We supply liquid chromatography (HPLC) systems to routine laboratories, whose staff still inject by hand. We need a bench autosampler with a carousel tray, placed between pump and column, that works through a day's vials unattended.

1. Hold at least 160 capped vials, size 12 x 32 mm (holes 12.0 to 12.5 mm, at least 13 mm apart), loaded by hand from above. Leave no more than 5 mm of liquid in a vial.
2. Inject any volume from 2 to 200 µL, in steps of 0.2 µL.
3. Work at 300 bar with water, methanol and acetonitrile.
4. Carry less than 0.1% of one sample into the next.
5. Join pump and column by 1/16 inch tube with 10-32 coned fittings, and waste by a hose of 5 mm bore.
6. Spills and leaks must run to that hose, away from the electronics, and a leak must stop the pump.
7. Nothing may move while vials are being loaded. Safety to IEC 61010-1.
8. At most 450 mm wide, 500 deep and 400 high, and 20 kg.
9. Sequences are keyed in and started at the front. The back needs a C14 inlet for 100 to 240 V and D-sub connectors: two 9-way male, 15-way female, 15-way male and 25-way female.
10. Rooms are at 10 to 35 °C; samples need no cooling. The outside is wiped with ethanol.
11. We plan 800 a year at a factory cost of 3,000 euros, with at most 30,000 euros for housing tools.

We build instruments in small batches. Our fitters use hand tools and have no alignment rigs.

## Design

**What 300 bar and 200 µL ask for**

I design for 340 bar and 250 µL, to leave a margin. In a tube, the middle of the stream runs at twice the mean speed, so a drawn sample stretches to about twice its length. The sample loop therefore needs 500 µL.

**Decisions**

1. **A carousel, so that the needle travels little.** A rectangular tray of 16 x 10 vials at 13 mm pitch needs 195 and 117 mm of travel between its outer holes, plus the way to the injection point. On a carousel the tray turns, and the needle moves only up, down and along one radius. Rings at 131, 117, 103 and 89 mm hold 19, 17, 15 and 13 vials in each of three racks: 192 places. From its seat at 160 mm to the inner ring the needle travels 71 mm. The bay leaves room at its right for syringe and bottle within the width limit.

2. **The needle is part of the pressure line.** A fixed loop filled through a low-pressure needle avoids a high-pressure seat. But it needs overfilling or a change of loop between 2 and 200 µL, and the mobile phase never rinses its needle. Here the sample is drawn into the loop behind the needle, and the pump then flushes loop, needle and seat. The loop is 1377 mm of 0.69 mm bore: 0.374 mm² x 1377 = 515 µL. The price is a tube that must flex with the needle.

3. **A spring holds the needle in its seat.** The 60° point seals in a PEEK cone within a 0.9 mm circle, so 340 bar lifts it with 0.636 mm² x 34 MPa = 22 N. The spring gives 22 N as fitted. The lift overruns by 3.8 mm, and at about 3.1 N/mm this makes 34 N.

4. **One screw module, used three times.** Radial travel, lift and syringe share a 140 mm frame, two 6 mm rods and an 8 mm screw of 1 mm lead. A belt-driven lift would need motor current to hold the needle down; this screw locks itself, with a lead angle of 2.5° against a friction angle of about 8.5°. The lift is the worst case:
   - The needle stands 94 mm from the rods and the bushes are 46 mm apart: 34 x 94 / 46 = 69.5 N at each end.
   - At a friction of 0.17, drag is 2 x 69.5 x 0.17 = 24 N, so the screw pushes 58 N.
   - Motor torque is 58 x 3.7 x 0.194 x 16/24 = 28 N mm, against 50 available.

   The 70 mm motor lies beside the screw and drives it by a belt. On the screw's end it would stand at least 70 mm above the lift's frame, where the belt drive takes 31.

5. **The valve vents before it meets the syringe.** Three grooves in a PEEK rotor seal join six ports in pairs, and 60° of turn changes from load to inject. The loop returns from the column side at full pressure, while the solenoid valve at the syringe stands 7 bar. One groove is therefore 15° longer and opens the loop to waste first. Only 28 mm² of the seal bears on the stator. Disc springs load it with 1,450 N, or 52 MPa; about 44 MPa remains under pressure, against 34 MPa of liquid.

6. **A narrow syringe for fine steps.** A 2.3 mm bore has 4.15 mm², so 250 µL takes 60 mm. One motor pulse moves the plunger 1/100 x 16/24 x 1 mm = 6.7 µm, or 0.028 µL. Two struts tie the module's foot to that of the panel that carries the barrel. Backlash is taken up while the syringe is open to waste.

7. **Wash and drains.** The needle dips into a well that the syringe refills. Well and seat stand in a basin over a leak cup with a thermistor, and a hose leads from the cup to a drain block. A lift-out spill tray under the carousel falls 1° to the same block, which empties through the waste elbow.

8. **Loading.** A smoked cover lies over the racks, with a slot for the needle. A magnet in it tells the controller that it is in place; otherwise the drives stand still.

9. **The housing follows the tool budget.** The bezel is 379 mm wide, with undercuts on several sides. Steel injection tools for it, base and top don't fit 30,000 euros. Cast polyurethane needs cheap moulds and allows 4 mm walls with thick bosses. Flat faces are sheet metal; side panels and modules are aluminium to save weight.

**Making 800 a year**

- Base, bezel, top cover, valve pocket: polyurethane cast in moulds and painted.
- Chassis, deck, fluid panel, frames, brackets: laser and brake, with holes clear of the bends. Side panels: laser only.
- Carriages, plates, arms, seat block, racks: milled, with round inside corners.
- Screws, shafts, nuts, valve parts, needle seat: turned. Rotor seal and stator are lapped.
- Smoked cover and spill tray: thermoformed, then routed.
- Needle: drawn 316 tube, its taper and point ground.
- Bought: motors with encoders, belts, pulleys, bearings, rods, bushes, power supply, solenoid valve, sensors, fittings.

**Order of assembly**

1. Inlet, earth stud and main board go on the chassis.
2. Carousel bearings, shaft, motor and belt follow.
3. The radial module is screwed down and the lift put on it, then the needle arm.
4. The bezel goes on with its keys and displays, then the seat block. Its screws sit in slots and are tightened with the needle in the seat, so no rig is needed.
5. Fluid panel, syringe and syringe module go in, then the struts.
6. The valve, built with its motor, hangs from the deck; deck and power supply follow.
7. Most wires and tubes are laid; base, side panels, top cover, spill tray, platform, racks, cover and bottle come last.

**Check against the brief**

1. Vials: met, 192 in 12.2 mm holes about 13.8 mm apart. At 41 mm of lift travel the point is 3.5 mm above the vial's inner floor. One 250 µL stroke refills the wash well, so 192 washes take 48 mL of the bottle's 120 mL.
2. Volume: met, 250 µL in 60 mm. Steps are met at 0.028 µL a pulse; accuracy at 2 µL is to be tested.
3. 300 bar: to be tested on every unit; the sums for needle seat and rotor seal hold at 340 bar. Up to the drains, the wetted pieces are stainless steel, PEEK, PTFE, glass, polyethylene and the bought solenoid valve.
4. Carry-over: to be tested.
5. Connections: met, with 10-32 coned fittings on 1/16 inch tube for pump and column, and a barb for 5 mm hose on the waste elbow.
6. Leaks: missed in part. Only the cup under the needle seat is sensed, and the D-sub contact through which it stops the pump has yet to be agreed with you. A leak at the valve runs out of its open pocket, down the instrument's side. The drip tray under the syringe drains by a 7 mm nipple of its own; a short 6 mm hose and a stepped Y-piece must join it to the waste hose. The pocket must get a lip that reaches out under the valve's fittings, which stand proud of it, and a drain into this tray, and the tray a leak probe that stops the pump. The drain's way down through the fluid panel and the probe's plug on the main board have to be worked out.
7. Safety: missed. A sensor lets the controller stop the drives when the cover is off. But a hand can reach over the cover to the needle arm, and the fluid bay, where the plunger moves, has no door, only notches for one. Both openings must get doors, with switches that cut the power of the needle, tray and syringe motors. Their hinges, the room they need to open and the wiring of the switches have to be worked out. The model below has neither these doors nor the hose, Y-piece, lip, drain and probe named under 6, and it can't be released before they are all in. IEC 61010-1 is to be tested, and this may call for further guards.
8. Size: met, about 392 x 452 x 360 mm with the pump's tube stowed. This leaves 58 mm of width and 48 mm of depth for the doors and lip still to come. Mass: 17 kg is the ceiling I design to; the first unit is to be weighed.
9. Controls and connectors: met, with 32 keys, a graphic display, the C14 inlet and the five D-subs. The power supply takes 100 to 240 V.
10. Temperature: to be tested with the 108 W supply under load. Ethanol: to be tested on the paint and the carousel cover. The cover is formed from smoked PETG, as ethanol crazes acrylic.
11. Cost: not costed. Cast housing, folded sheet and three like modules serve it. Before release the parts and their assembly must be priced against 3,000 euros, and the moulds, as many as 800 sets a year wear out, against 30,000.

Two more weak spots remain. The loop's last 420 mm bend with every needle stroke, at an estimated ±210 MPa, so their fatigue life needs a bench test. And while the valve pauses to vent the loop, the pump's port is shut, so that pause must be kept short and set by test.

design.py (build123d, millimetres) builds the pieces and their assembly, and ends with product, the parts list, where each made piece names the folder of its shop programs. Its other words: bodies: what moves as one, the first standing still; joins: how the copies of a body hold; joints: a tree, each at 0 in the pose drawn; stops: copies that meet at the end of a range; couples: gears, screws, belts and cables; followers: pushed along until they touch; springs: their two ends; order: each copy with the way it comes from, and how far; show: about six seconds of the product at work; beside: lies by the product; yearly: how many are made in a year; spec: the ratings, loads, sizes and flows of such a product; harnesses: wires and cables with their ends, holds and runs, cut to length; fills: oil, gas, sand, potting or vacuum in a vessel, not drawn. Part 1 of 3:

FILE: design.py
"""Carousel HPLC autosampler: split loop, 192 vials, 1 to 250 microlitres, 340 bar."""
from math import asin, cos, degrees, pi, radians, sin

from build123d import *


# Housing
HALF, BACK, FRONT, SEAM = 183, 225, -190, -92
FOOT_H, FLOOR, RIM, SKIRT, DECK, TOP = 12, 22, 38, 322, 351, 360
WALL, SHEET, PLATE, SKIN = 4, 1.52, 3.04, 0.76
REAR, SIDE, INSIDE, FLANGE = 220.5, HALF - SHEET, 176, 17
TRAY_X, TRAY_Y, EAR, LEAN = 191, -181, 196, 7
FEET = [(-152, -176), (102, -176), (-152, 190), (102, 190)]
APRON_SCREWS = [(-115, -193), (75, -193)]
BROW_SCREWS = [(-110, -115), (110, -115)]
LID_SCREWS = [(-120, 335), (120, 335)]  # x, z
SIDE_SCREWS = [(y, z) for y in (SEAM + 10, REAR - 10) for z in (110, 250)]
DECK_SCREWS = [(-160, REAR - 10), (0, REAR - 10), (160, REAR - 10), (156, SEAM + 10)]
PANEL_FOOT = [(144, SEAM + 10), (168, SEAM + 10)]
BULKHEAD_FOOT, CLINCH_D, TAG_H = [(144, 22), (166, 22)], 4.2, 11
LUG, DRAIN, SPOUT = (146, 198), (-6, -198), (180, -170)

# Back, as x, z
SOCKET_X, SOCKETS = -154, [(260, 9), (221.5, 9), (178.5, 15), (131, 15), (78, 25)]  # z, ways of the D-sub
JACKS = {9: 25, 15: 33.3, 25: 47.1}  # D-sub, between the jack screws
BOARD_POSTS = [(x, z) for x in (-170, -139) for z in (45, 283)] + [(-68, 173), (-68, 238)]
SOCKET_POSTS = [(x, z) for x in (-170, -139) for z in (108, 155, 202)] + [(-82, 95)]  # flush standoffs that take the push of the plugs
BOARD_X, BOARD_Z, BOARD_GAP, PCB, DSUB_H = (-176, -58), (39, 289), 8 - SHEET, 1.6, 6
EARTH, INLET, INLET_TABS = (20, 181), (75, 300), [(-11.5, 0), (14, -5), (14, 5)]
SUPPLY = (-75, 145)  # x, y
SUPPLY_HOLES = [(x, y) for x in (-52.5, 52.5) for y in (-38.5, 38.5)]

# Key panel, in its own plane
RECESS, FILM, FOIL, PILLOW, POST, KEY_H, KEY_HOLE = 3, 0.2, 0.3, 0.5, 5, 5.5, 9.5
LCD, LCD_SIZE, LCD_PINS, VIEW, VIEW_SIZE, CURSOR = (-114, 0), (80, 46), 21, (-116, 0), (72, 40), (-56, 0)
READOUTS, READOUT = [(99, 15), (139, 15)], (33, 15)
ARROW_KEYS = [(CURSOR[0] + u, v) for u, v in ((-11, 0), (11, 0), (0, -11), (0, 11))]
ROUND_KEYS = [(-30 + 14.5 * i, 14 * j) for j in (1, 0, -1) for i in range(6)]
SQUARE_KEYS = [(83 + 15 * i, v) for v, first in ((-5, 0), (-20.5, 2)) for i in range(first, 6)]
KEYS = ARROW_KEYS + ROUND_KEYS + SQUARE_KEYS
LAMPS = [(119, 11), (119, 15), (119, 19), (160, 18), (96, -17.5), (96, -23.5), (102, -17.5), (102, -23.5)] + [(u + 7.5, 3.5) for u, _ in SQUARE_KEYS[:4]]
PANEL_POSTS = [(u, 24) for u in (-160.5, -67, 6, 62, 169)] + [(-160.5, -19), (-67, -20), (6, -22), (62, -23), (169, -31)]

# Carousel
CENTRE, BAY_R, SILL, CEILING = (-20, -68), 150, 94, 260
BAY_UNDER, WELL_R, RECESS_R = 80, 145.5, 149
SPILL_R, SPILL_Z, SPILL_T, SPILL_FALL, SPILL_HOLE, COLLAR_Z, FUNNEL_Z, FUNNEL_HOLE = 143, 83, 1.5, 1, 34, 88, 76, 5  # the floor falls 1 degree to the drain
BAY_RIGHT = CENTRE[0] + BAY_R + WALL
COVER_Z, COVER_WALL, SLOT_W, SLOT_FROM = 92, 2, 22, 74
SLOT_FLARE, COVER_MAGNET = 5, (144, 12)  # radius, z
COVER = [(147, 0), (145, 46), (33, 53), (31, 86), (0, 86)]
PLATFORM_Z, RACK_R, RACK_H = 90, (68, 140), 18
RINGS, VIAL_PITCH = [(131, 19), (117, 17), (103, 15), (89, 13)], 13.8  # radius, pockets
POCKET_D, POCKET_FLOOR = 12.2, 3  # vial 12x32 hole
RACK_ANGLES, RACK_PINS, HANDLE_R = (-40, 80, 200), (75, (-35, 35)), 74
HOUSING_H, HOUSING_SCREWS, PILOT_D, DRIVE_PIN = 34, (18.5, (0, 120, 240)), 10, (12, 0)
PIN_SLOT = (3.03, 1)  # width, run; the pilot centres the platform, the pin only sets its angle
TRAY_BELT, TRAY_BELT_Z, STAND_Z = 200.7, 65, 82
STAND_FOOT = [(CENTRE[0] - 44, CENTRE[1] + TRAY_BELT + v) for v in (-11, 11)]
INDEX_R = 31
INDEX_POSTS = [(CENTRE[0] - 42, CENTRE[1] + v) for v in (-9, 9)]

# Screw module: z along the travel, the frame's back on y = 0, the cover on +x
DRIVE_L, DRIVE_W, LEG, SCREW_Y, ROD_X, BELT = 140, 40, 88, -70, 13, 47.85
MOTOR_Y, MOTOR_PLATE, MOTOR_L, GEAR_MOTOR_L = SCREW_Y + BELT, 6, 70, 95
MOTOR_HOLES, MOTOR_HOLE_D, MOTOR_BOSS_D = (-10.5, 10.5), 3.4, 12
SLACKEN, TIGHTEN = 4.5, 1  # the motor slides in to pass the belt over a flange, and out to tension it
RODS = [(-ROD_X, SCREW_Y), (ROD_X, SCREW_Y)]
CARRIAGE_L, CARRIAGE_Y, NUT_FLANGE, LEAD = 56, (-90, -60), 3, 1
CARRIAGE_HOLES = [(x, z) for x in (-11, 11) for z in (32, 48)]
LOW, HIGH = PLATE + NUT_FLANGE, DRIVE_L - PLATE - CARRIAGE_L  # the carriage at its stops
BACK_HOLES = [(x, z) for x in (-8, 8) for z in (25, 118)]
TIP_HOLES = [(-15, -81), (15, -81)]
HOME_Y, HOME_Z, HOME_MAGNET = -49, 110, (8, 47)  # sensor board on the frame; x, z on the carriage
DIMPLES, DIMPLE_D, DIMPLE_H, NOTCH, NOTCH_Z = [(-22, 85), (-44, 85)], 9, 1.8, 13, 27
PULLEY_Z, PULLEY_L, BELT_MID, SMALL, LARGE, WHEEL = 147, 18, 12, 16, 24, 72  # HTD 3M, teeth
RADIAL_AT, LIFT_AT, SYRINGE_AT = 79, 48, HIGH  # the carriages as parked

# Sensor board: a linear Hall chip at one end, its plug at the other
SENSOR_SIZE, SENSOR_HOLES, HALL = (40, 16), [(8, 0), (-3, 0)], (17, -5)

# Needle path: y runs outward from the carousel's axis
RAY_ANGLE, SEAT_R, RADIAL_R, LIFT_R = 34, 160, 170, 324
SHOE_Z = FLOOR - CARRIAGE_Y[0]
LIFT_Z, ARM_R = SHOE_Z + SHEET, LIFT_R + CARRIAGE_Y[0]
SHOE_HOLES = [(x, RADIAL_R + RADIAL_AT + z - LIFT_R) for x, z in CARRIAGE_HOLES]
ARM_Z, ARM_H, ARM_HALF, ARM_FLANGE, ARM_NOTCH = LIFT_Z + LIFT_AT + 27, 26, 7, (16, 6), ((10, 42), 8)
SPRING_D, SPRING_WIRE, NEEDLE_BORE, ARM_BORE = 10.6, 1.2, 0.3, 8.03
SPRING_Z, SPRING_L, NEEDLE_TOP, NEEDLE_L = 2, 20, 7.5, 54.5  # from the arm's underside
STRIPPER_Z, STRIPPER_R, STRIPPER_X, STRIPPER_HOLES = 133, 228, 22, (3, 9.5)
STRIPPER_H, STRIPPER_TIP = 12.5, (6, 2)
EYE_Y, EYE_TILT, EYE_D, EYE_L = 9, 45, 4, 18  # light sensor, aimed at the cap under the needle
SEAT_Z, BLOCK_H, BLOCK_Y, NOSE = 91, 17, (-9, RADIAL_R - SEAT_R), (SLOT_W / 2 - 0.5, 8, 4)  # nose: half width, length, underside
SEAT_SET, BASIN, BASIN_Y, BASIN_Z, BASIN_DRAIN = 3, (17.5, 23), -4, 11, (-6.5, -5.5)
WASH_Y, WASH_Z, WASH_BORE, WASH_FLOOR = -11, 6, 3.3, 1.5  # one syringe stroke through the needle refills the well

# Drains: basin, leak cup, hose, drain block, elbow; spill tray and waste line end in the same block
CUP_Z, CUP_H, CUP_FRONT, CUP_FLOOR, CUP, CUP_Y = 43, 25, -21, 13, (24, 21), -2.5
DRAIN_Y, DRAIN_H, DRAIN_PORTS = (-8, 12.5), 61.5, (15, 50)  # the waste line ends high, so that it can't siphon the seat dry
OUTLET_Z, BARB_BORE = 6.5, 4

# Syringe
SYRINGE_DRIVE, SYRINGE = (156, 5, 42), (167, -106)
STRUTS = [(SYRINGE_DRIVE[0] + x, SYRINGE_DRIVE[1] + y) for x, y in TIP_HOLES]  # tie the module to the panel that holds the barrel
FINGER_Z, FINGER, BARREL_Z, BARREL_L, BARREL_D, BARREL_BORE = 120, 8, 141, 85.5, 7.8, 2.3  # 250 microlitres in 60 mm; the nut's backlash is taken up to waste, before the valve turns to load
PLUNGER_L, TIP_L, SELECTOR_Z = 85.5, 4, 242.5
SEAL_D, SEAL_T, SEAL_RECESS, SQUEEZE = 5.2, 0.5, 0.35, 0.1  # the barrel is cemented into its hub under load
SELECTOR_HOLES = [(-8, 8), (5, -11)]
TUBE_HOLES = [(150, 280), (166, 280)]  # x, z
BOTTLE, BOTTLE_SIZE, NECK_D, NECK_TOP = (161, -146), (42, 48, 82), 25, 104  # GL25

# Injection valve: z out of the pocket's slanting wall
VALVE_AT, VALVE_D, BODY_L, RING_L, ROTOR_Z, ROTOR_T = (151, 47, 275), 40, 28, 5, 30, 3
PORT_R, PORT_TILT, PORT_RUN, PASSAGE, GROOVE, THROW = 3, 30, 15.5, 0.5, (0.8, 0.4), 60
STATOR_SCREWS, STATOR_PINS, SEAL_PINS, PIN_D, PIN_HOLE = (15, (30, 150, 270)), (16, (90, 330)), (7.5, (0, 130, 250)), 2.5, 2.55
VALVE_SCREWS, STOP_Z, STOP_SWEEP = [(0, -15.5), (0, 15.5)], 26, [180 + THROW * k / 4 for k in range(5)]
POCKET, POCKET_Z, POCKET_WALL = [(190, -43), (190, 80), (184, 80), (124, 20), (172, -43)], (233, 318), 3
GROOVES = [(0, 60), (105, 180), (240, 300)]  # the long one vents the loop to waste 15 degrees before the syringe is joined
NUT_FLATS, DISC_H, KEY, KEY_Z = (14, 5), 1.2, (12, 3), 7  # parallel key DIN 6885 A, from the hub's face
BRACKET_BACK, BRACKET_T, BRACKET_HOLES = -50, 3.42, [(x, z) for x in (-15, 15) for z in (-16, -37)]
VALVE_PULLEY, VALVE_TEETH, VALVE_BELT, KEY_FLOOR = -25, 32, 48, 2.2  # 1 to 1: 60 degrees in 83 ms, with 75 N in the belt

# Turned outlines as radius, z
PORT = [(2.415, 0), (2.415, -5), (2, -5), (2, -6.3), (1.5, -6.6), (0.825, -8.45), (0.825, -10.5), (PASSAGE / 2, -10.85)]  # 10-32 coned port
LEAD_SCREW = [(2.2, 0), (2.485, 0.3), (2.485, 4), (3.3, 4), (4, 4.7), (4, 140), (3, 140), (3, 164.5), (2.5, 164.5), (2.5, 170), (2, 170.5)]
LEAD_NUT = [(7.5, -NUT_FLANGE), (7.5, 0), (6.02, 0), (6.02, 12), (5.7, 13)]
TRAY_HOUSING = [(22, 0), (22, 5), (14.5, 5), (14.5, HOUSING_H)]
TRAY_HOUSING_BORE = [(10.495, 0), (10.495, 5), (9.5, 5), (9.5, HOUSING_H - 5), (10.495, HOUSING_H - 5), (10.495, HOUSING_H)]  # bearings 6801, pressed in
TRAY_SHAFT = [(5.7, -0.5), (6, 0), (6, 55), (8, 55), (8, 62), (15, 62), (15, 68), (4.985, 68), (4.985, 70.2), (4.6, 70.7)]
HOLDER = [(5.47, -3), (5.47, SPRING_Z), (3.995, SPRING_Z), (3.995, 37.4), (3.4, 38)]  # a union without dead volume, guided at collar and shank
NEEDLE = [(0.3, 0), (0.45, 0.26), (0.8, 15), (0.8, NEEDLE_L)]  # pencil point of 60 degrees, like its seat; 340 bar lifts it with 22 N at most, its spring seats it with 34
SEAT = [(4.6, 0), (4.97, 0.5), (4.97, BASIN_Z), (6, BASIN_Z), (6, 19)]
WASH_WELL = [(2.7, 0), (3.04, 1), (3.04, 27)]
HANDLE = [(2, -10), (2.5, -9.5), (2.5, 0), (4.5, 0), (4.5, 24), (3.5, 25)]
BARB = [(2.6, 0), (2.6, 4), (3.1, 4), (2.5, 9)]  # for hose of 5 mm bore
VALVE_BODY = [(19.5, 0), (20, 0.5), (20, BODY_L - 0.5), (19.5, BODY_L)]
VALVE_BODY_BORE = [(11, 0), (11, 16), (10.5, 16), (10.5, BODY_L)]
VALVE_SHAFT = [(3.7, -43), (4, -42.7), (4, VALVE_PULLEY), (4.98, VALVE_PULLEY), (4.98, 22), (10.46, 22), (10.46, ROTOR_Z)]
PRESSURE_NUT = [(8, -12), (8, 3), (10.3, 3), (11, 3.7), (11, 16.5 - 2 * DISC_H)]
ROTOR = [(10, 0), (10, 2.8), (4, 2.8), (4, ROTOR_T)]  # only a ring of 28 mm2 bears on the stator: under pressure 44 MPa against 34
ROTOR_HOLLOW = [(0, 0), (0, 2.8), (2, 2.8), (2, ROTOR_T)]
STATOR = [(19.5, 0), (20, 0.5), (20, 8.1), (5, 16.75)]
HUB = [(5.5, -6), (5.5, 3), (3.175, 3), (3.175, 10.4), (2.6, 11)]  # 1/4-28 fitting
BUTTON = [(2.7, 0), (3, 0.3), (3, 12)]
PLUNGER = [(1, 0), (1, PLUNGER_L), (0.6, PLUNGER_L), (0.6, PLUNGER_L + TIP_L), (0.9, PLUNGER_L + TIP_L), (0.9, PLUNGER_L + TIP_L + 0.5)]  # riveted over the tip
PLUNGER_TIP = [(1.17, 0), (1.17, TIP_L - 0.3), (1, TIP_L)]
CAP, CAP_BORE = [(16, -18), (15.5, 2), (14.5, 3)], [(NECK_D / 2, -18), (NECK_D / 2, 0), (2, 0), (2, 3)]  # GL25; the hole takes the tube and vents
RELIEF, FLAT_L = 1.5, 7
SCREW_RELIEFS, HOLDER_RELIEF, HUB_RELIEF = [(6.6, 100), (3.9, 163.5)], (6.6, ARM_H - RELIEF), (5, 3)  # diameter, z
PRY_GROOVE, HANDLE_RELIEF, HOLDER_FLATS = (9, 16), (3.9, -RELIEF), (9, 3)
SCREW_FLAT, TRAY_FLAT, SEAT_FLAT = (2.5, PULLEY_Z + 3), (5.5, 51.5), (4.5, BASIN_Z / 2)  # for set screws: height over the axis, z
PITCH = {3: 0.5, 4: 0.7, 5: 0.8, 6.35: 0.907, 8: 1.25}

CUT = Mode.SUBTRACT
ACROSS = Plane.XZ  # x, z; its height runs toward -y


def polar(r, angles, about=(0, 0)):
    return [(about[0] + r * cos(radians(a)), about[1] + r * sin(radians(a))) for a in angles]


def block(xs, ys, zs, mode=Mode.ADD):
    with Locations((xs[0], ys[0], zs[0])):
        Box(xs[1] - xs[0], ys[1] - ys[0], zs[1] - zs[0], align=Align.MIN, mode=mode)


def boss(d, z0, z1, at=((0, 0),), on=Plane.XY, mode=Mode.ADD):
    with Locations(*[on.location * Pos(u, v, (z0 + z1) / 2) for u, v in at]):
        Cylinder(d / 2, abs(z1 - z0), mode=mode)


def bore(d, z0, z1, at=((0, 0),), on=Plane.XY):
    boss(d, z0, z1, at, on, CUT)


def tapped(d, mouth, end, at=((0, 0),), on=Plane.XY):
    """A blind thread, drilled three pitches deeper."""
    bore(d, mouth, end, at, on)
    bore(d - PITCH[d], mouth, end + 3 * PITCH[d] * (1 if end > mouth else -1), at, on)


def prism(shape, z0, z1, on=Plane.XY, mode=Mode.ADD, taper=0):
    extrude(on.offset(z0) * shape, z1 - z0, dir=on.z_dir, mode=mode, taper=taper)


def outline(points, r=0, corners=None):
    with BuildSketch() as shape:
        Polygon(*points, align=None)
        if r:
            fillet([shape.vertices().sort_by_distance((*points[k], 0))[0] for k in corners or range(len(points))], r)
    return shape.sketch


def windows(w, h, at=((0, 0),), r=0):
    with BuildSketch() as shape, Locations(*at):
        RectangleRounded(w, h, r) if r else Rectangle(w, h)
    return shape.sketch


def oblongs(d, run, at=((0, 0),), turn=0):
    with BuildSketch() as shape, Locations(*at):
        SlotCenterToCenter(run, d, turn)
    return shape.sketch


def arched(arc, *corners):
    """An arc through three points, closed by straight sides."""
    with BuildSketch() as shape:
        with BuildLine():
            ThreePointArc(*arc)
            Polyline(arc[-1], *corners, arc[0])
        make_face()
    return shape.sketch


def inset(shape, by):
    with BuildSketch() as smaller:
        add(shape)
        offset(amount=-by)
    return smaller.sketch


def folded(path, t):
    """Section of a sheet with square bends of inner radius t; the metal lies left of the path."""
    p = [Vector(*q) for q in path]
    left = [Vector(a.Y - b.Y, b.X - a.X).normalized() * t for a, b in zip(p, p[1:])]
    q = [a + u + v for a, u, v in zip(p, [Vector()] + left, left + [Vector()])]
    with BuildSketch() as shape:
        Polygon(*p, *q[::-1], align=None)
        for k in range(1, len(p) - 1):
            inner, outer = (q[k], p[k]) if left[k - 1].cross(left[k]).Z > 0 else (p[k], q[k])
            fillet(shape.vertices().sort_by_distance(inner)[0], t)
            fillet(shape.vertices().sort_by_distance(outer)[0], 2 * t)
    return shape.sketch


def turned(outside, inside=0):
    """A piece about z; inside is a bore's diameter or outline."""
    if not isinstance(inside, list):
        inside = [(inside / 2, outside[0][1]), (inside / 2, outside[-1][1])]
    with BuildPart() as part:
        revolve(Plane.XZ * outline(outside + inside[::-1]), Axis.Z)
    return part.part


def ring(d, hole, h):
    return turned([(d / 2, 0), (d / 2, h)], hole)


def reliefs(*grooves):
    for d, z in grooves:
        add(Pos(Z=z) * ring(d + 3, d, RELIEF), mode=CUT)


def flat(x, z):
    block((x, x + 1), (-4, 4), (z - FLAT_L / 2, z + FLAT_L / 2), CUT)


def spanner_flats(z, across, length):
    prism(windows(20, 20) - windows(across, 20), z, z + length, mode=CUT)


def key_shape(z, mode=Mode.ADD):
    """The parallel key in a shaft of 8."""
    prism(oblongs(KEY[1], KEY[0] - KEY[1], [(0, z)], 90), KEY_FLOOR, KEY_FLOOR + KEY[1], Plane.YZ, mode)


def motor_seat(y, z0, z1):
    for d, xs in ((MOTOR_BOSS_D, [0]), (MOTOR_HOLE_D, MOTOR_HOLES)):
        prism(oblongs(d, SLACKEN + TIGHTEN, [(x, y + (TIGHTEN - SLACKEN) / 2) for x in xs], 90), z0, z1, mode=CUT)


def hexagon(af):
    return outline(polar(af / 2 / cos(pi / 6), range(0, 360, 60)))


def port(depth):
    return turned(PORT + [(PASSAGE / 2, -depth)])


RAY = Pos(*CENTRE) * Rot(Z=-RAY_ANGLE)
FACE = Plane(Pos(0, -181, 310) * Rot(X=90 - LEAN))
PANEL = FACE.offset(-RECESS).location
VALVE = Plane(VALVE_AT, x_dir=(1, 1, 0), z_dir=(1, -1, 0)).location
HOME_SENSOR = Plane((DRIVE_W / 2 - DIMPLE_H - PLATE, HOME_Y, HOME_Z), x_dir=(0, 0, 1), z_dir=(-1, 0, 0))
NEEDLE_SENSOR = Plane((0, 28.5, ARM_H), x_dir=(0, -1, 0), z_dir=(0, 0, 1))
COVER_SENSOR = Plane((CENTRE[0] - HALL[0], CENTRE[1] + BAY_R + 7, COVER_Z + COVER_MAGNET[1] + HALL[1]), x_dir=(1, 0, 0), z_dir=(0, 1, 0))
MAGNET_SEAT = Rot(Z=RAY_ANGLE) * Pos(0, *COVER_MAGNET) * Rot(X=-90)
EYE = Pos(0, EYE_Y) * Rot(X=-EYE_TILT) * Pos(Z=2.5)
CUP_OUTLET, CUP_PROBE = Pos(0, CUP_FRONT, CUP_FLOOR + BARB_BORE / 2) * Rot(X=90), Pos(-20, -8, CUP_FLOOR + 3) * Rot(Y=-90)
PORTS = [Rot(Z=60 * k) * Pos(PORT_R, 0) * Rot(Y=PORT_TILT) * Pos(0, 0, PORT_RUN) for k in range(6)]  # pump, column, seat, waste, syringe, loop
HANGER_SCREWS = [tuple((VALVE * Pos(x, 0, z)).position)[:2] for x, z in BRACKET_HOLES]
FLOOR_NUTS = polar(*HOUSING_SCREWS, CENTRE) + STAND_FOOT + PANEL_FOOT + BULKHEAD_FOOT
SUPPLY_SCREWS = [(SUPPLY[0] + x, SUPPLY[1] + y) for x, y in SUPPLY_HOLES]
POCKETS = [p for r, n in RINGS for p in polar(r, [degrees(VIAL_PITCH / r) * (k - n // 2) for k in range(n)])]
BOW = [(-HALF, FRONT), (-25, -213), (BAY_RIGHT, FRONT + 4)]


def key_window():
    return arched([(-166, -26.5), (0, -29), (177, -42)], (177, 31), (-166, 31))


def bay_plan(r, front):
    x, y = CENTRE
    return arched([(x + r, y), (x, y + r), (x - r, y)], (x - r, front), (x + r, front))


# ---- Housing


def make_base():
    def plan(by):
        bow = [(BOW[0][0] + by, BOW[0][1] + by), *[(x, y + by) for x, y in BOW[1:]]]
        return arched(bow, (BAY_RIGHT + 8, TRAY_Y + by), (TRAY_X - by, TRAY_Y + by), (TRAY_X - by, SEAM - by), (HALF - by, SEAM - by), (HALF - by, BACK - by), (by - HALF, BACK - by))

    bottom = FOOT_H + WALL
    with BuildPart() as base:
        loft([Pos(Z=FOOT_H) * plan(1.5), Pos(Z=RIM) * plan(0)])
        loft([Pos(Z=bottom) * plan(WALL + 0.4), Pos(Z=RIM) * plan(WALL)], mode=CUT)
        block((BAY_RIGHT - WALL, BAY_RIGHT), (FRONT + 6, SEAM - 0.5), (bottom, RIM))  # walls of the drip tray
        block((BAY_RIGHT, HALF - 2), (SEAM - 5, SEAM - 0.5), (bottom, RIM))
        boss(18, bottom, FLOOR - SHEET, FEET)
        bore(6, FOOT_H, FLOOR, FEET)  # wide, for the scatter of the casting
        boss(15, bottom, RIM, APRON_SCREWS)
        bore(4, FOOT_H, RIM, APRON_SCREWS)
        bore(9, FOOT_H, RIM - WALL, APRON_SCREWS)
        boss(9, 2.5, FOOT_H, [SPOUT])
        boss(7, -SPOUT[1], -SPOUT[1] - 16, [(SPOUT[0], OUTLET_Z)], ACROSS)  # hose nipple, level with the bench
        bore(3, -SPOUT[1], -SPOUT[1] - 16, [(SPOUT[0], OUTLET_Z)], ACROSS)
        bore(4, OUTLET_Z - 2, bottom, [SPOUT])
        bore(8.2, FOOT_H, bottom, [DRAIN])
    return base.part


def make_bezel():
    brow = FACE.from_local_coords((0, (TOP - 310) / cos(radians(LEAN)), 0)).Y
    knee = FACE.from_local_coords((0, (FRONT + 181) / sin(radians(LEAN)), 0)).Z
    side = outline([(FRONT, RIM), (SEAM, RIM), (SEAM, TOP), (brow, TOP), (FRONT, knee)], 3, [3])
    sill = [(-HALF, FRONT), (-25, -225), (BAY_RIGHT, FRONT)]
    mouth = arched([(CENTRE[0] - BAY_R, CEILING - 1), (0, CEILING - 2), (EAR, 242)], (EAR, RIM), (BAY_RIGHT, RIM), (BAY_RIGHT, SILL), (CENTRE[0] - BAY_R, SILL))
    with BuildPart() as bezel:
        prism(side, -HALF, EAR, Plane.YZ)
        block((HALF, EAR), (brow + 20, SEAM), (RIM, TOP), CUT)
        fillet(bezel.edges().filter_by(Axis.Y).group_by(Axis.Z)[-1].group_by(Axis.X)[0], 2.5)
        block((-HALF, EAR), (FRONT, -175), (RIM, SILL), CUT)
        loft([Pos(Z=z) * arched(arc, (BAY_RIGHT, -175), (-HALF, -175)) for arc, z in ((BOW, RIM), (sill, SILL))])  # bowed apron
        prism(arched([(WALL - HALF, -184), (-25, -208), (BAY_RIGHT - WALL, -182)], (BAY_RIGHT - WALL, SEAM), (WALL - HALF, SEAM)), RIM, BAY_UNDER, mode=CUT)
        boss(14, RIM, BAY_UNDER, APRON_SCREWS)
        bore(2.8, RIM, RIM + 12, APRON_SCREWS)
        prism(outline([(FRONT + 11, CEILING + WALL), (SEAM, CEILING + WALL), (SEAM, TOP - WALL), (brow + 7, TOP - WALL)]), WALL - HALF, HALF - WALL, Plane.YZ, CUT)
        prism(bay_plan(BAY_R + WALL, SEAM), BAY_UNDER, CEILING + WALL)
        prism(windows(*SENSOR_SIZE), -8, 0, COVER_SENSOR)  # pad for the cover's sensor
        bore(2.3, -5.5, 0, SENSOR_HOLES, COVER_SENSOR)
        prism(mouth - windows(WALL, 2 * TOP, [(BAY_RIGHT - WALL / 2, 0)]), -SEAM, 230, ACROSS, CUT)
        with BuildPart(mode=CUT):  # carousel bay
            prism(bay_plan(BAY_R, FRONT + 11), SILL, CEILING)
            prism(mouth, -BACK, 230, ACROSS, Mode.INTERSECT)
        block((BAY_RIGHT, EAR), (brow + 20, SEAM), (RIM, SKIRT), CUT)
        block((BAY_RIGHT, HALF - WALL), (FRONT + 11, SEAM), (RIM, CEILING + WALL), CUT)
        prism(key_window(), -RECESS - SHEET, 1, FACE, CUT)
        prism(inset(key_window(), 2.5), -12, 0, FACE, CUT)
        bore(2 * RECESS_R, FUNNEL_Z + 1, SILL, [CENTRE])
        # the needle's way in
        prism(outline([(-26, RIM), (26, RIM), (26, 158), (19, 166), (19, SKIRT), (-19, SKIRT), (-19, 166), (-26, 158)]), -170, 0.5 - BAY_R, Plane(RAY * ACROSS.location), CUT)
        prism(windows(52, 10, [(0, BAY_R - 2)]), BAY_UNDER, 158, Plane(RAY), CUT)
        prism(windows(38, 90, [(0, SLOT_FROM + 43)], 6), SILL, CEILING + WALL, Plane(RAY), CUT)
        boss(14, DECK, TOP - WALL, BROW_SCREWS)
        with Locations(*[(x, y, TOP) for x, y in BROW_SCREWS]):
            CounterSinkHole(1.7, 3.36, TOP - DECK, 90)
        for y, z in SIDE_SCREWS[:2]:  # pads behind the left panel
            block((-SIDE, CENTRE[0] - BAY_R - 1), (SEAM, y + 7), (z - 7, z + 7))
        bore(2.3, -SIDE, 9.5 - SIDE, SIDE_SCREWS[:2], Plane.YZ)
        block((BAY_RIGHT, LUG[0] + 6), (SEAM + SHEET, SEAM + 11), (LUG[1] - 6, LUG[1] + 6))
        bore(2.3, -SEAM - 11, -SEAM, [LUG], ACROSS)
    return bezel.part


def make_well_ring():
    """Bonded into the bezel, it is the ledge that the spill tray lifts off"""
    with BuildPart() as ledge:
        add(ring(2 * RECESS_R - 0.2, 2 * WELL_R, COVER_Z - SPILL_T - BAY_UNDER))
        block((-3, 3), (0, BAY_R), (0, SILL), CUT)  # split, so that it takes the bore's size as cast
    return ledge.part


def spill_form(by):
    """The room in the spill tray, or with by its outside."""
    low, slant, drain = FUNNEL_Z - by, 0.41 * by, (DRAIN[0] - CENTRE[0], DRAIN[1] - CENTRE[1])
    half = [(0, 70), (SPILL_R - 1.2 + by, 70), (SPILL_R + by, COVER_Z - by), (170, COVER_Z - by), (170, 100), (0, 100)]
    with BuildPart() as form:
        revolve(Plane.XZ * outline(half, 2 - by, [2]), Axis.Z)
        split(bisect_by=Plane(Pos(Z=SPILL_Z - by) * Rot(X=SPILL_FALL)))
        fillet(form.faces().sort_by(Axis.Z)[0].edges(), 2.5 + by)
        add(turned([(31 - slant, COLLAR_Z - by - 10), (21 - slant, COLLAR_Z - by)]), mode=CUT)  # collar round the shaft
        add(Pos(*drain) * turned([(3 + slant, low), (10 + slant, low + 7)]))  # funnel
    return form.part


def make_spill_tray():
    with BuildPart() as tray:
        boss(2 * RECESS_R - 2, FUNNEL_Z - 3, COVER_Z + 1)
        add(spill_form(SPILL_T), mode=Mode.INTERSECT)
        add(spill_form(0), mode=CUT)
        bore(SPILL_HOLE, SPILL_Z, COVER_Z)
        bore(FUNNEL_HOLE, FUNNEL_Z - SPILL_T, FUNNEL_Z, [(DRAIN[0] - CENTRE[0], DRAIN[1] - CENTRE[1])])
    return tray.part


def make_drain_block():
    back, (leak, waste) = -DRAIN_Y[1], DRAIN_PORTS
    with BuildPart() as drain:
        block((-10, 10), DRAIN_Y, (0, DRAIN_H))
        with Locations((0, 0, DRAIN_H)):
            CounterSinkHole(3.4, 7, DRAIN_H, 90)
        bore(8, 0, 9)
        bore(6.8, back, 0, [(0, leak)], ACROSS)
        bore(8, back, back + 8.5, [(0, leak)], ACROSS)
        for d, depth in ((6.35, 5.6), (5.4, 7), (1.5, -back)):  # 1/4-28 flat-bottom port
            bore(d, back, back + depth, [(0, waste)], ACROSS)
    return drain.part


def make_top_cover():
    with BuildPart() as cover:
        block((-HALF, HALF), (SEAM + 0.5, BACK), (SKIRT, TOP))
        fillet(cover.edges().filter_by(lambda e: e.center().Y > SEAM + 1 and e.center().Z > SKIRT + 1), 2.5)
        prism(windows(2 * (HALF - WALL), 2 * (BACK - WALL) + 0.6), SKIRT, TOP - WALL, mode=CUT, taper=1)
        boss(16, DECK, TOP - WALL, [(x, y) for x in (-165, 165) for y in (-60, 180)])  # pads on the deck
        for x, _ in LID_SCREWS:
            block((x - 8, x + 8), (REAR, BACK - 3), (SKIRT, TOP - WALL))
        bore(3.4, -BACK, -REAR, LID_SCREWS, ACROSS)
    return cover.part


def make_chassis():
    low, high = FLOOR - SHEET, DECK - SHEET
    with BuildPart() as chassis:
        prism(folded([(-184, low), (REAR, low), (REAR, high), (REAR - FLANGE, high)], SHEET), -INSIDE, INSIDE, Plane.YZ)
        prism(folded([(SIDE, REAR - FLANGE), (SIDE, REAR), (-SIDE, REAR), (-SIDE, REAR - FLANGE)], SHEET), RIM + 1, SKIRT - 1)
        block((111, INSIDE), (-184, SEAM + 1), (low, FLOOR), CUT)
        block((-INSIDE, -165), (-184, -170), (low, FLOOR), CUT)
        bore(5.4, low, FLOOR, FEET)
        bore(19, low, FLOOR, [CENTRE])
        bore(3.6, low, FLOOR, STRUTS)
        bore(3.4, low, FLOOR, [(x, RADIAL_R + z) for x, z in BACK_HOLES], Plane(RAY))
        bore(CLINCH_D, low, FLOOR, FLOOR_NUTS + INDEX_POSTS)
        back = ACROSS.offset(-REAR)
        for z, ways in SOCKETS:
            prism(windows(20, JACKS[ways] + 7, [(SOCKET_X, z)]), 0, SHEET, back, CUT)
        prism(windows(4.5, 41, [(-126 + 17 * k, 63) for k in range(17)]), 0, SHEET, back, CUT)
        prism(windows(47.5, 27.5, [INLET]), 0, SHEET, back, CUT)
        bore(3.4, 0, SHEET, BOARD_POSTS + [(-95, 93), (-95, 131)], back)
        bore(CLINCH_D, 0, SHEET, LID_SCREWS + SOCKET_POSTS, back)
        bore(5.5, 0, SHEET, [EARTH], back)
        bore(CLINCH_D, -HALF, HALF, SIDE_SCREWS[2:], Plane.YZ)
        bore(CLINCH_D, high - SHEET, high, DECK_SCREWS[:3])
    return chassis.part


def make_deck():
    with BuildPart() as deck:
        prism(windows(340, 342, [(0, 47)], 4), 0, SHEET)
        prism(folded([(INSIDE, -15), (INSIDE, SHEET), (-INSIDE, SHEET), (-INSIDE, -15)], SHEET), -165, 70, ACROSS)
        prism(windows(250, 140, [(-15, -15)], 10), 0, SHEET, mode=CUT)
        bore(3.4, 0, SHEET, DECK_SCREWS + SUPPLY_SCREWS + HANGER_SCREWS)
        bore(CLINCH_D, 0, SHEET, BROW_SCREWS)
    return deck.part


def make_left_panel():
    with BuildPart() as panel:
        prism(windows(REAR - SEAM - 0.5, SKIRT - RIM - 1, [((REAR + SEAM + 0.5) / 2, (SKIRT + RIM) / 2)], 1.5), 0, SHEET)
        bore(3.4, 0, SHEET, SIDE_SCREWS)
    return panel.part


def make_right_panel():
    with BuildPart() as panel:
        add(make_left_panel())
        block((POCKET[0][1] - 3.5, POCKET[1][1] + 3.5), (POCKET_Z[0] - 3.5, SKIRT), (0, SHEET), CUT)
    return panel.part


def make_fluid_panel():
    front, high = ACROSS.offset(-SEAM), DECK - SHEET
    with BuildPart() as panel:
        prism(folded([(SEAM + FLANGE, high), (SEAM, high), (SEAM, FLOOR), (STRUTS[0][1] + 5, FLOOR)], SHEET), BAY_RIGHT + 1, INSIDE, Plane.YZ)
        prism(folded([(INSIDE, SEAM), (SIDE, SEAM), (SIDE, SEAM + FLANGE)], SHEET), RIM + 1, SKIRT - 1)
        for z in (62, 180, 302):  # notches for the door's hooks
            block((INSIDE + 1, HALF), (SEAM, SEAM + 8), (z - 7, z + 7), CUT)
        prism(windows(FINGER + 1, 138, [(SYRINGE[0], 111)], 1), -SHEET, 0, front, CUT)
        bore(16.5, -SHEET, 0, [(SYRINGE[0], SELECTOR_Z)], front)
        bore(3.4, -SHEET, 0, [LUG] + [(SYRINGE[0] + x, SELECTOR_Z + z) for x, z in SELECTOR_HOLES], front)
        bore(10, -SHEET, 0, TUBE_HOLES, front)
        bore(CLINCH_D, INSIDE, HALF, SIDE_SCREWS[:2], Plane.YZ)
        bore(3.4, FLOOR, RIM, PANEL_FOOT)
        bore(3.6, FLOOR, RIM, STRUTS)
        bore(CLINCH_D, high - SHEET, high, DECK_SCREWS[3:])
    return panel.part


def make_bulkhead():
    x, y, z = SYRINGE_DRIVE
    with BuildPart() as bulkhead:
        prism(folded([(y, 220), (y, FLOOR), (y + 25, FLOOR)], PLATE), x - 20, x + 19, Plane.YZ)
        bore(3.4, -y - PLATE, -y, [(x + u, z + v) for u, v in BACK_HOLES], ACROSS)
        bore(3.4, FLOOR, RIM, BULKHEAD_FOOT)
    return bulkhead.part


# ---- Key panel and boards


def display_windows(z0, z1, size, at, play):
    prism(windows(size[0] + play, size[1] + play, [at]), z0, z1, mode=CUT)
    prism(windows(READOUT[0] + play, READOUT[1] + play, READOUTS), z0, z1, mode=CUT)
    bore(2, z0, z1, LAMPS)


def make_key_plate():
    with BuildPart() as plate:
        prism(inset(key_window(), 0.4), -SHEET, 0)
        display_windows(-SHEET, 0, LCD_SIZE, LCD, 1)
        bore(KEY_HOLE, -SHEET, 0, KEYS)
        bore(CLINCH_D, -SHEET, 0, PANEL_POSTS)
    return plate.part


def make_window_film():
    """Clear; laminated under the key foil, it seals the windows and lamp holes."""
    with BuildPart() as film:
        prism(inset(key_window(), 0.6), 0, FILM)
        bore(KEY_HOLE, 0, FILM, KEYS)
    return film.part


def key_form(z):
    """All that lies under the embossed keys."""
    with BuildPart() as form:
        block((-180, 190), (-55, 45), (-10, z))
        for d, at in ((36, [CURSOR]), (12, ROUND_KEYS)):
            with Locations(*[(u, v, z + PILLOW / 2) for u, v in at]):
                Cone(d / 2, d / 2 - PILLOW, PILLOW)
        prism(windows(12, 12, SQUARE_KEYS, 3), z, z + PILLOW, taper=45)
    return form.part


def make_key_foil(embossed=True):
    with BuildPart() as foil:
        prism(inset(key_window(), 0.6), 0, FOIL + PILLOW * embossed)
        if embossed:
            add(key_form(FOIL), mode=Mode.INTERSECT)
            add(key_form(0), mode=CUT)
        display_windows(0, FOIL, VIEW_SIZE, VIEW, 0)
    return foil.part


def make_panel_board():
    with BuildPart() as board:
        prism(windows(340, 70, [(4.5, -2)]), 0, PCB)
        bore(3.2, 0, PCB, PANEL_POSTS)
    return board.part


def make_sensor_board():
    with BuildPart() as board:
        prism(windows(*SENSOR_SIZE), 0, PCB)
        bore(3.2, 0, PCB, SENSOR_HOLES)
    return board.part


def make_main_board():
    with BuildPart() as board:
        block(BOARD_X, BOARD_Z, (0, PCB))
        bore(3.2, 0, PCB, BOARD_POSTS + SOCKET_POSTS + [(SOCKET_X, z + side * JACKS[ways] / 2) for z, ways in SOCKETS for side in (-1, 1)])
    return board.part


# ---- Screw module


def make_drive_frame():
    edge, tab = DRIVE_W / 2, DRIVE_W / 2 - DIMPLE_H
    z = DIMPLES[0][1]
    with BuildPart() as frame:
        prism(folded([(-LEG, 0), (0, 0), (0, DRIVE_L), (-LEG, DRIVE_L)], PLATE), -edge, edge, Plane.YZ)
        block((10, edge), (-PLATE, 0), (z - 11.5, z + 11.5), CUT)
        prism(folded([(tab, HOME_Y - 5), (tab, 0), (9, 0)], PLATE), z - 8, z + 8)  # tab for the cover
        block((tab - PLATE, tab), (HOME_Y - 5, HOME_Y + 5), (z, HOME_Z + 13))  # and for the home sensor
        bore(3, -PLATE, 0, SENSOR_HOLES, HOME_SENSOR)
        bore(3, 10, edge, DIMPLES, Plane.YZ)
        bore(3, 0, PLATE, BACK_HOLES, ACROSS)
        bore(8, 0, PLATE, [(0, SCREW_Y)])
        bore(4.3, 0, PLATE, SHOE_HOLES)
        bore(3, 0, PLATE, TIP_HOLES)
        with Locations(*[Pos(x, y) * Rot(X=180) for x, y in RODS]):
            CounterSinkHole(1.7, 3.36, PLATE, 90)
        top = Plane.XY.offset(DRIVE_L)
        bore(3.4, -PLATE, 0, RODS, top)
        bore(11, -PLATE, 0, [(0, SCREW_Y)], top)
        motor_seat(MOTOR_Y, DRIVE_L - PLATE, DRIVE_L)
    return frame.part


def make_motor_plate():
    with BuildPart() as plate:
        prism(windows(DRIVE_W, LEG - 4, [(0, -LEG / 2 - 2)], 2), 0, MOTOR_PLATE)
        bore(3.4, 0, MOTOR_PLATE, RODS)
        bore(11, 0, MOTOR_PLATE, [(0, SCREW_Y)])
        motor_seat(MOTOR_Y, 0, MOTOR_PLATE)
        bore(13, 0, 5, [(0, SCREW_Y)])  # bearing 686, trapped by the frame
    return plate.part


def make_drive_cover():
    """Lies in the module's y, z; its outside is toward +z."""
    with BuildPart() as cover:
        prism(folded([(-12, SKIN), (-59, SKIN), (-59, -8)], SKIN), 4 - DRIVE_L, -4, ACROSS)
        for lift, mode in ((0, Mode.ADD), (SKIN, CUT)):
            with Locations(*[(u, v, lift - DIMPLE_H / 2) for u, v in DIMPLES]):
                Cone(DIMPLE_D / 2, DIMPLE_D / 2 + DIMPLE_H, DIMPLE_H, mode=mode)
        bore(3.4, -3, 0, DIMPLES)
        block((-12 - NOTCH, -12), (NOTCH_Z, NOTCH_Z + NOTCH), (0, SKIN), CUT)  # notch for a motor cable
    return cover.part


def make_lead_screw():
    with BuildPart() as screw:
        add(turned(LEAD_SCREW))
        reliefs(*SCREW_RELIEFS)
        flat(*SCREW_FLAT)
    return screw.part


def make_lead_nut():
    return turned(LEAD_NUT, 8)


def make_carriage():
    with BuildPart() as carriage:
        block((-19.5, 19.5), CARRIAGE_Y, (0, CARRIAGE_L))
        bore(12, 0, CARRIAGE_L, [(0, SCREW_Y)])
        bore(8, 0, CARRIAGE_L, RODS)
        tapped(4, -CARRIAGE_Y[0], -CARRIAGE_Y[0] - 10, CARRIAGE_HOLES, ACROSS)
        bore(6.1, -CARRIAGE_Y[1], 3 - CARRIAGE_Y[1], [HOME_MAGNET], ACROSS)
    return carriage.part


# ---- Needle


def make_shoe():
    """Lies under the lift's frame; its cheek carries the stripper."""
    y = STRIPPER_R - LIFT_R
    with BuildPart() as shoe:
        block((-20, 17), (y - 5, 0), (0, SHEET))
        block((-20, 8), (y - 5, y + 4), (0, SHEET), CUT)  # clears the wash well
        prism(folded([(17, 0), (STRIPPER_X + SHEET, 0), (STRIPPER_X + SHEET, 42)], SHEET), 61, 5 - y, ACROSS)
        bore(4.5, 0, SHEET, SHOE_HOLES)
        bore(9, 0, SHEET, [(0, SCREW_Y)])
        bore(3.4, 20, 25, [(y, STRIPPER_Z - SHOE_Z + z) for z in STRIPPER_HOLES], Plane.YZ)
    return shoe.part


def make_stripper():
    y = STRIPPER_R - SEAT_R
    with BuildPart() as stripper:
        prism(outline([(-6, -6), (6, -6), (6, y - 5), (STRIPPER_X, y - 5), (STRIPPER_X, y + 5), (-6, y + 5)], 5, [0, 1, 2]), 0, STRIPPER_H)
        block((-6, 6), (-6, STRIPPER_TIP[0]), (STRIPPER_TIP[1], STRIPPER_H), CUT)
        bore(4, 0, STRIPPER_TIP[1])
        bore(EYE_D + 0.1, -5, 20, on=Plane(EYE))
        tapped(3, STRIPPER_X, STRIPPER_X - 8, [(y, z) for z in STRIPPER_HOLES], Plane.YZ)
    return stripper.part


def make_needle_arm():
    y, (wide, thick) = ARM_R - SEAT_R, ARM_FLANGE
    half = [(ARM_HALF, -ARM_HALF), (ARM_HALF, y - thick), (wide, y - thick), (wide, y)]
    with BuildPart() as arm:
        prism(outline(half + [(-u, v) for u, v in half[::-1]]), 0, ARM_H)
        block((-ARM_HALF, ARM_HALF), ARM_NOTCH[0], (0, ARM_NOTCH[1]), CUT)
        bore(ARM_BORE, 0, ARM_H)
        bore(11, 0, SPRING_Z + SPRING_L)
        tapped(3, 0, -5, SENSOR_HOLES, NEEDLE_SENSOR)
        bore(4.5, -y, thick - y, [(x, LIFT_Z + LIFT_AT + z - ARM_Z) for x, z in CARRIAGE_HOLES], ACROSS)
    return arm.part


def make_needle_holder():
    end, top = HOLDER[0][1], HOLDER[-1][1]
    with BuildPart() as holder:
        add(turned(HOLDER, PASSAGE))
        reliefs(HOLDER_RELIEF)
        spanner_flats(end, *HOLDER_FLATS)
        for place in (Pos(Z=top), Pos(Z=end) * Rot(X=180)):
            add(place * port(12), mode=CUT)
    return holder.part


def make_needle():
    return turned(NEEDLE, NEEDLE_BORE)


def make_needle_spring():
    return ring(SPRING_D, SPRING_D - 2 * SPRING_WIRE, SPRING_L)


def make_seat_block():
    front, back = BLOCK_Y
    with BuildPart() as seat:
        block((-20, 20), BLOCK_Y, (0, BLOCK_H))
        block((-NOSE[0], NOSE[0]), (front - NOSE[1], front), (NOSE[2], BLOCK_H))  # nose that keys the cover
        prism(windows(*BASIN, [(0, BASIN_Y)], 5), BASIN_Z, BLOCK_H, mode=CUT)  # takes the wash well's overflow and leaks of the seat
        bore(4, 0, BASIN_Z, [BASIN_DRAIN])
        bore(10, 0, BASIN_Z)
        bore(6, WASH_Z, BASIN_Z, [(0, WASH_Y)])
        bore(3, 0, 20, [(0, SEAT_FLAT[1])], Plane.YZ)
        prism(oblongs(3.4, SEAT_SET, [(x, FLOOR - v - SEAT_Z) for x, v in TIP_HOLES]), -back, -front, ACROSS, CUT)  # tightened with the needle in the seat
    return seat.part


def make_wash_well():
    with BuildPart() as well:
        add(turned(WASH_WELL))
        bore(WASH_BORE, WASH_FLOOR, WASH_WELL[-1][1])
    return well.part


def make_leak_cup():
    """Hangs under the seat block and its fitting."""
    with BuildPart() as cup:
        block((-20, 20), (CUP_FRONT, BLOCK_Y[1]), (0, CUP_H))
        prism(windows(*CUP, [(0, CUP_Y)], 7), CUP_FLOOR, CUP_H, mode=CUT)
        bore(8, -8, 0, on=Plane(CUP_OUTLET))
        add(CUP_OUTLET * turned([(0.1, -17), (3.4, -15), (3.4, 0)]), mode=CUT)
        bore(5, -12, 0, on=Plane(CUP_PROBE))
        tapped(4, -BLOCK_Y[1], 10 - BLOCK_Y[1], [(x, FLOOR - v - CUP_Z) for x, v in SHOE_HOLES[1::2]], ACROSS)
    return cup.part


def make_needle_seat():
    with BuildPart() as seat:
        add(turned(SEAT, [(PASSAGE / 2, 0), (PASSAGE / 2, 14.25), (3, 19)]))
        add(Rot(X=180) * port(12), mode=CUT)
        reliefs(PRY_GROOVE)
        flat(*SEAT_FLAT)
    return seat.part


# ---- Carousel


def make_tray_housing():
    with BuildPart() as housing:
        add(turned(TRAY_HOUSING, TRAY_HOUSING_BORE))
        bore(3.4, 0, 5, polar(*HOUSING_SCREWS))
    return housing.part


def make_tray_shaft():
    with BuildPart() as shaft:
        add(turned(TRAY_SHAFT))
        tapped(5, -0.5, 9.5)
        tapped(5, TRAY_SHAFT[-1][1], 60)
        bore(3, 62, 68, [DRIVE_PIN])
        flat(*TRAY_FLAT)
    return shaft.part


def make_platform():
    with BuildPart() as platform:
        boss(2 * RACK_R[1], 0, PLATE)
        bore(PILOT_D, 0, PLATE)
        prism(oblongs(*PIN_SLOT, [DRIVE_PIN]), 0, PLATE, mode=CUT)
        bore(4, 0, PLATE, polar(RACK_PINS[0], [a + b for a in RACK_ANGLES for b in RACK_PINS[1]]))
    return platform.part


def make_rack():
    with BuildPart() as rack:
        with BuildSketch():
            Circle(RACK_R[1])
            Circle(RACK_R[0], mode=CUT)
            Polygon((0.6, 0), *polar(400, (-60, 60), (0.6, 0)), align=None, mode=Mode.INTERSECT)
        extrude(amount=RACK_H)
        fillet(rack.edges().filter_by(Axis.Z).filter_by(lambda e: abs(e.center().Y) > 1), 3)
        with Locations(*[(x, y, RACK_H) for x, y in POCKETS]):
            CounterSinkHole(POCKET_D / 2, POCKET_D / 2 + 0.5, RACK_H - POCKET_FLOOR, 90)
        with Locations(*[Pos(x, y) * Rot(X=180) for x, y in polar(*RACK_PINS)]):
            CounterSinkHole(2.15, 4.5, RACK_H, 90)  # finds the pin, and leaves too short a guide to jam
        tapped(5, RACK_H, RACK_H - 11, [(HANDLE_R, 0)])
    return rack.part


def make_rack_handle():
    with BuildPart() as handle:
        add(turned(HANDLE))
        reliefs(HANDLE_RELIEF)
    return handle.part


def cover_form(by):
    """The cover's outside, or with by its inside."""
    points = [(max(r - by, 0), max(z - by, 0)) for r, z in COVER]
    with BuildPart() as form:
        with BuildSketch(Plane.XZ) as half:
            add(outline(points + [(0, 0)], 5 - by, [1, 3]))
            fillet(half.vertices().sort_by_distance((*points[2], 0))[0], 5 + by)
        revolve(axis=Axis.Z)
    return form.part


def needle_slot():
    return windows(SLOT_W, 90, [(0, SLOT_FROM + 45)], 8)


def make_carousel_cover():
    with BuildPart() as cover:
        add(cover_form(0))
        add(cover_form(COVER_WALL), mode=CUT)
        prism(needle_slot(), 0, 60, mode=CUT)
        foot = SLOT_W / 2 + SLOT_FLARE
        prism(outline([(-foot, 0), (foot, 0), (0, foot)]), -BAY_R, -RACK_R[1], ACROSS, CUT)  # lead-in for the key
        bore(10.1, -1, 4, on=Plane(MAGNET_SEAT))
    return cover.part


def make_motor_stand():
    with BuildPart() as stand:
        prism(folded([(-52, FLOOR), (-24, FLOOR), (-24, STAND_Z), (20, STAND_Z)], PLATE), -20, 20, ACROSS)
        bore(11, STAND_Z, STAND_Z + PLATE)
        bore(3.4, STAND_Z, STAND_Z + PLATE, [(x, 0) for x in MOTOR_HOLES])
        prism(windows(3.5, 8, [(x - CENTRE[0], y - CENTRE[1] - TRAY_BELT) for x, y in STAND_FOOT], 1.7), FLOOR, RIM, mode=CUT)  # slots to tighten the belt
    return stand.part

# ---- Injection valve


def make_valve_pocket():
    plan = outline(POCKET, 8, [3])
    with BuildPart() as pocket:
        prism(inset(plan, -POCKET_WALL), POCKET_Z[0] - POCKET_WALL, POCKET_Z[1] + POCKET_WALL)
        with BuildPart(mode=CUT) as hollow:
            prism(plan, *POCKET_Z)
            fillet(hollow.edges().filter_by(Plane.XY), 2.5)
        prism(oblongs(2.5, 4, [(HALF + 5, VALVE_AT[2])]), -POCKET[0][1], POCKET_WALL - POCKET[0][1], ACROSS, CUT)  # notch for the pump's capillary
        prism(windows(POCKET[1][1] - POCKET[0][1] + 2 * POCKET_WALL, POCKET_Z[1] - POCKET_Z[0] + 2 * POCKET_WALL, [((POCKET[0][1] + POCKET[1][1]) / 2, sum(POCKET_Z) / 2)], 4), 100, HALF + 3, Plane.YZ, Mode.INTERSECT)
        prism(windows(9, 22, [(-22, VALVE_AT[2] - 3)], 2), 140, 175, Plane.YZ, CUT)  # the capillaries pass here
        bore(18, -POCKET_WALL - 1, 1, on=Plane(VALVE))
        bore(8.3, -POCKET_WALL - 1, 1, VALVE_SCREWS, Plane(VALVE))  # steel sleeves take the screws' load
    return pocket.part


def make_valve_bracket():
    top = DECK - SHEET - VALVE_AT[2]
    with BuildPart() as bracket:
        prism(folded([(VALVE_BELT - 15, BRACKET_BACK), (top, BRACKET_BACK), (top, -POCKET_WALL), (-22, -POCKET_WALL)], BRACKET_T), -23, 23, Plane.YZ)
        prism(folded([(-20, -POCKET_WALL), (-30, -POCKET_WALL), (-30, BRACKET_BACK + 6)], BRACKET_T), -58, 22, ACROSS)  # guards the belt from the bay
        bore(2 * PRESSURE_NUT[0][0] + 0.3, -10, 0)  # centres the valve
        bore(4.5, -10, 0, VALVE_SCREWS)
        motor_seat(VALVE_BELT, BRACKET_BACK, -40)
        bore(3, -top, BRACKET_T - top, BRACKET_HOLES, ACROSS)
    return bracket.part


def stop_slot():
    """The room that the stop pin sweeps."""
    return inset(outline([(0, 0), *polar(13, STOP_SWEEP)]), -1.5)


def make_valve_body():
    with BuildPart() as body:
        add(turned(VALVE_BODY, VALVE_BODY_BORE))
        prism(stop_slot(), STOP_Z - 2, BODY_L, mode=CUT)
        tapped(4, BODY_L, BODY_L - 10, polar(*STATOR_SCREWS))
        tapped(4, 0, 8, VALVE_SCREWS)
        bore(PIN_D, BODY_L - 5, BODY_L, polar(*STATOR_PINS))
    return body.part


def make_valve_shaft():
    with BuildPart() as shaft:
        add(turned(VALVE_SHAFT))
        bore(PIN_D, 22, ROTOR_Z, polar(*SEAL_PINS))
        bore(3, -11, -3, [(0, STOP_Z)], Plane.YZ)
        key_shape(VALVE_PULLEY - KEY_Z, CUT)
    return shaft.part


def make_pressure_nut():
    with BuildPart() as nut:
        add(turned(PRESSURE_NUT, 10))
        spanner_flats(PRESSURE_NUT[0][1], *NUT_FLATS)
    return nut.part


def make_rotor_seal():
    with BuildPart() as seal:
        add(turned(ROTOR, ROTOR_HOLLOW))
        bore(PIN_HOLE, 0, ROTOR_T, polar(*SEAL_PINS))
        with BuildSketch(Plane.XY.offset(ROTOR_T)):
            for start, stop in GROOVES:
                SlotArc(Edge.make_circle(PORT_R, start_angle=start, end_angle=stop), GROOVE[0])
        extrude(amount=-GROOVE[1], mode=CUT)
    return seal.part


def make_stator_ring():
    with BuildPart() as spacer:
        add(ring(VALVE_D, 21, RING_L))
        bore(4.5, 0, RING_L, polar(*STATOR_SCREWS))
        bore(PIN_HOLE, 0, RING_L, polar(*STATOR_PINS))
    return spacer.part


def make_stator():
    with BuildPart() as stator:
        add(turned(STATOR))
        for place in PORTS:
            add(place * port(PORT_RUN + 1), mode=CUT)
            bore(2 * PORT[0][0], -1, 1, on=Plane(place))
        bore(4.5, 0, 17, polar(*STATOR_SCREWS))
        bore(7.5, 8, 17, polar(*STATOR_SCREWS))
        bore(PIN_HOLE, 0, 17, polar(*STATOR_PINS))
    return stator.part


# ---- Syringe and bottle


def make_plunger_arm():
    face, holes = SYRINGE_DRIVE[1] + CARRIAGE_Y[0] - SYRINGE[1], [SYRINGE_DRIVE[2] + SYRINGE_AT + z - FINGER_Z for _, z in CARRIAGE_HOLES[2:]]
    with BuildPart() as arm:
        prism(outline([(-5, 0), (face, 0), (face, holes[1] + 6), (face - 5, holes[1] + 6), (face - 5, FINGER), (-5, FINGER)], 5, [4]), -FINGER / 2, FINGER / 2, Plane.YZ)
        bore(4.5, 0, FINGER)  # wide, so that the plunger centres in its barrel
        bore(4.5, -face, 5 - face, [(0, z) for z in holes], ACROSS)
    return arm.part


def make_barrel():
    return ring(BARREL_D, BARREL_BORE, BARREL_L)


def make_syringe_hub():
    with BuildPart() as hub:
        add(turned(HUB, 1.5))
        bore(BARREL_D + 0.1, HUB[0][1], -SEAL_RECESS)
        bore(SEAL_D + 0.1, -SEAL_RECESS, 0)  # centres the seal and keeps it from flowing
        reliefs(HUB_RELIEF)
    return hub.part


def make_plunger():
    return turned(PLUNGER)


def make_plunger_button():
    with BuildPart() as button:
        add(turned(BUTTON, 2.05))
        tapped(3, 0, 5)
    return button.part


def make_plunger_tip():
    return turned(PLUNGER_TIP, 2 * PLUNGER[2][0])
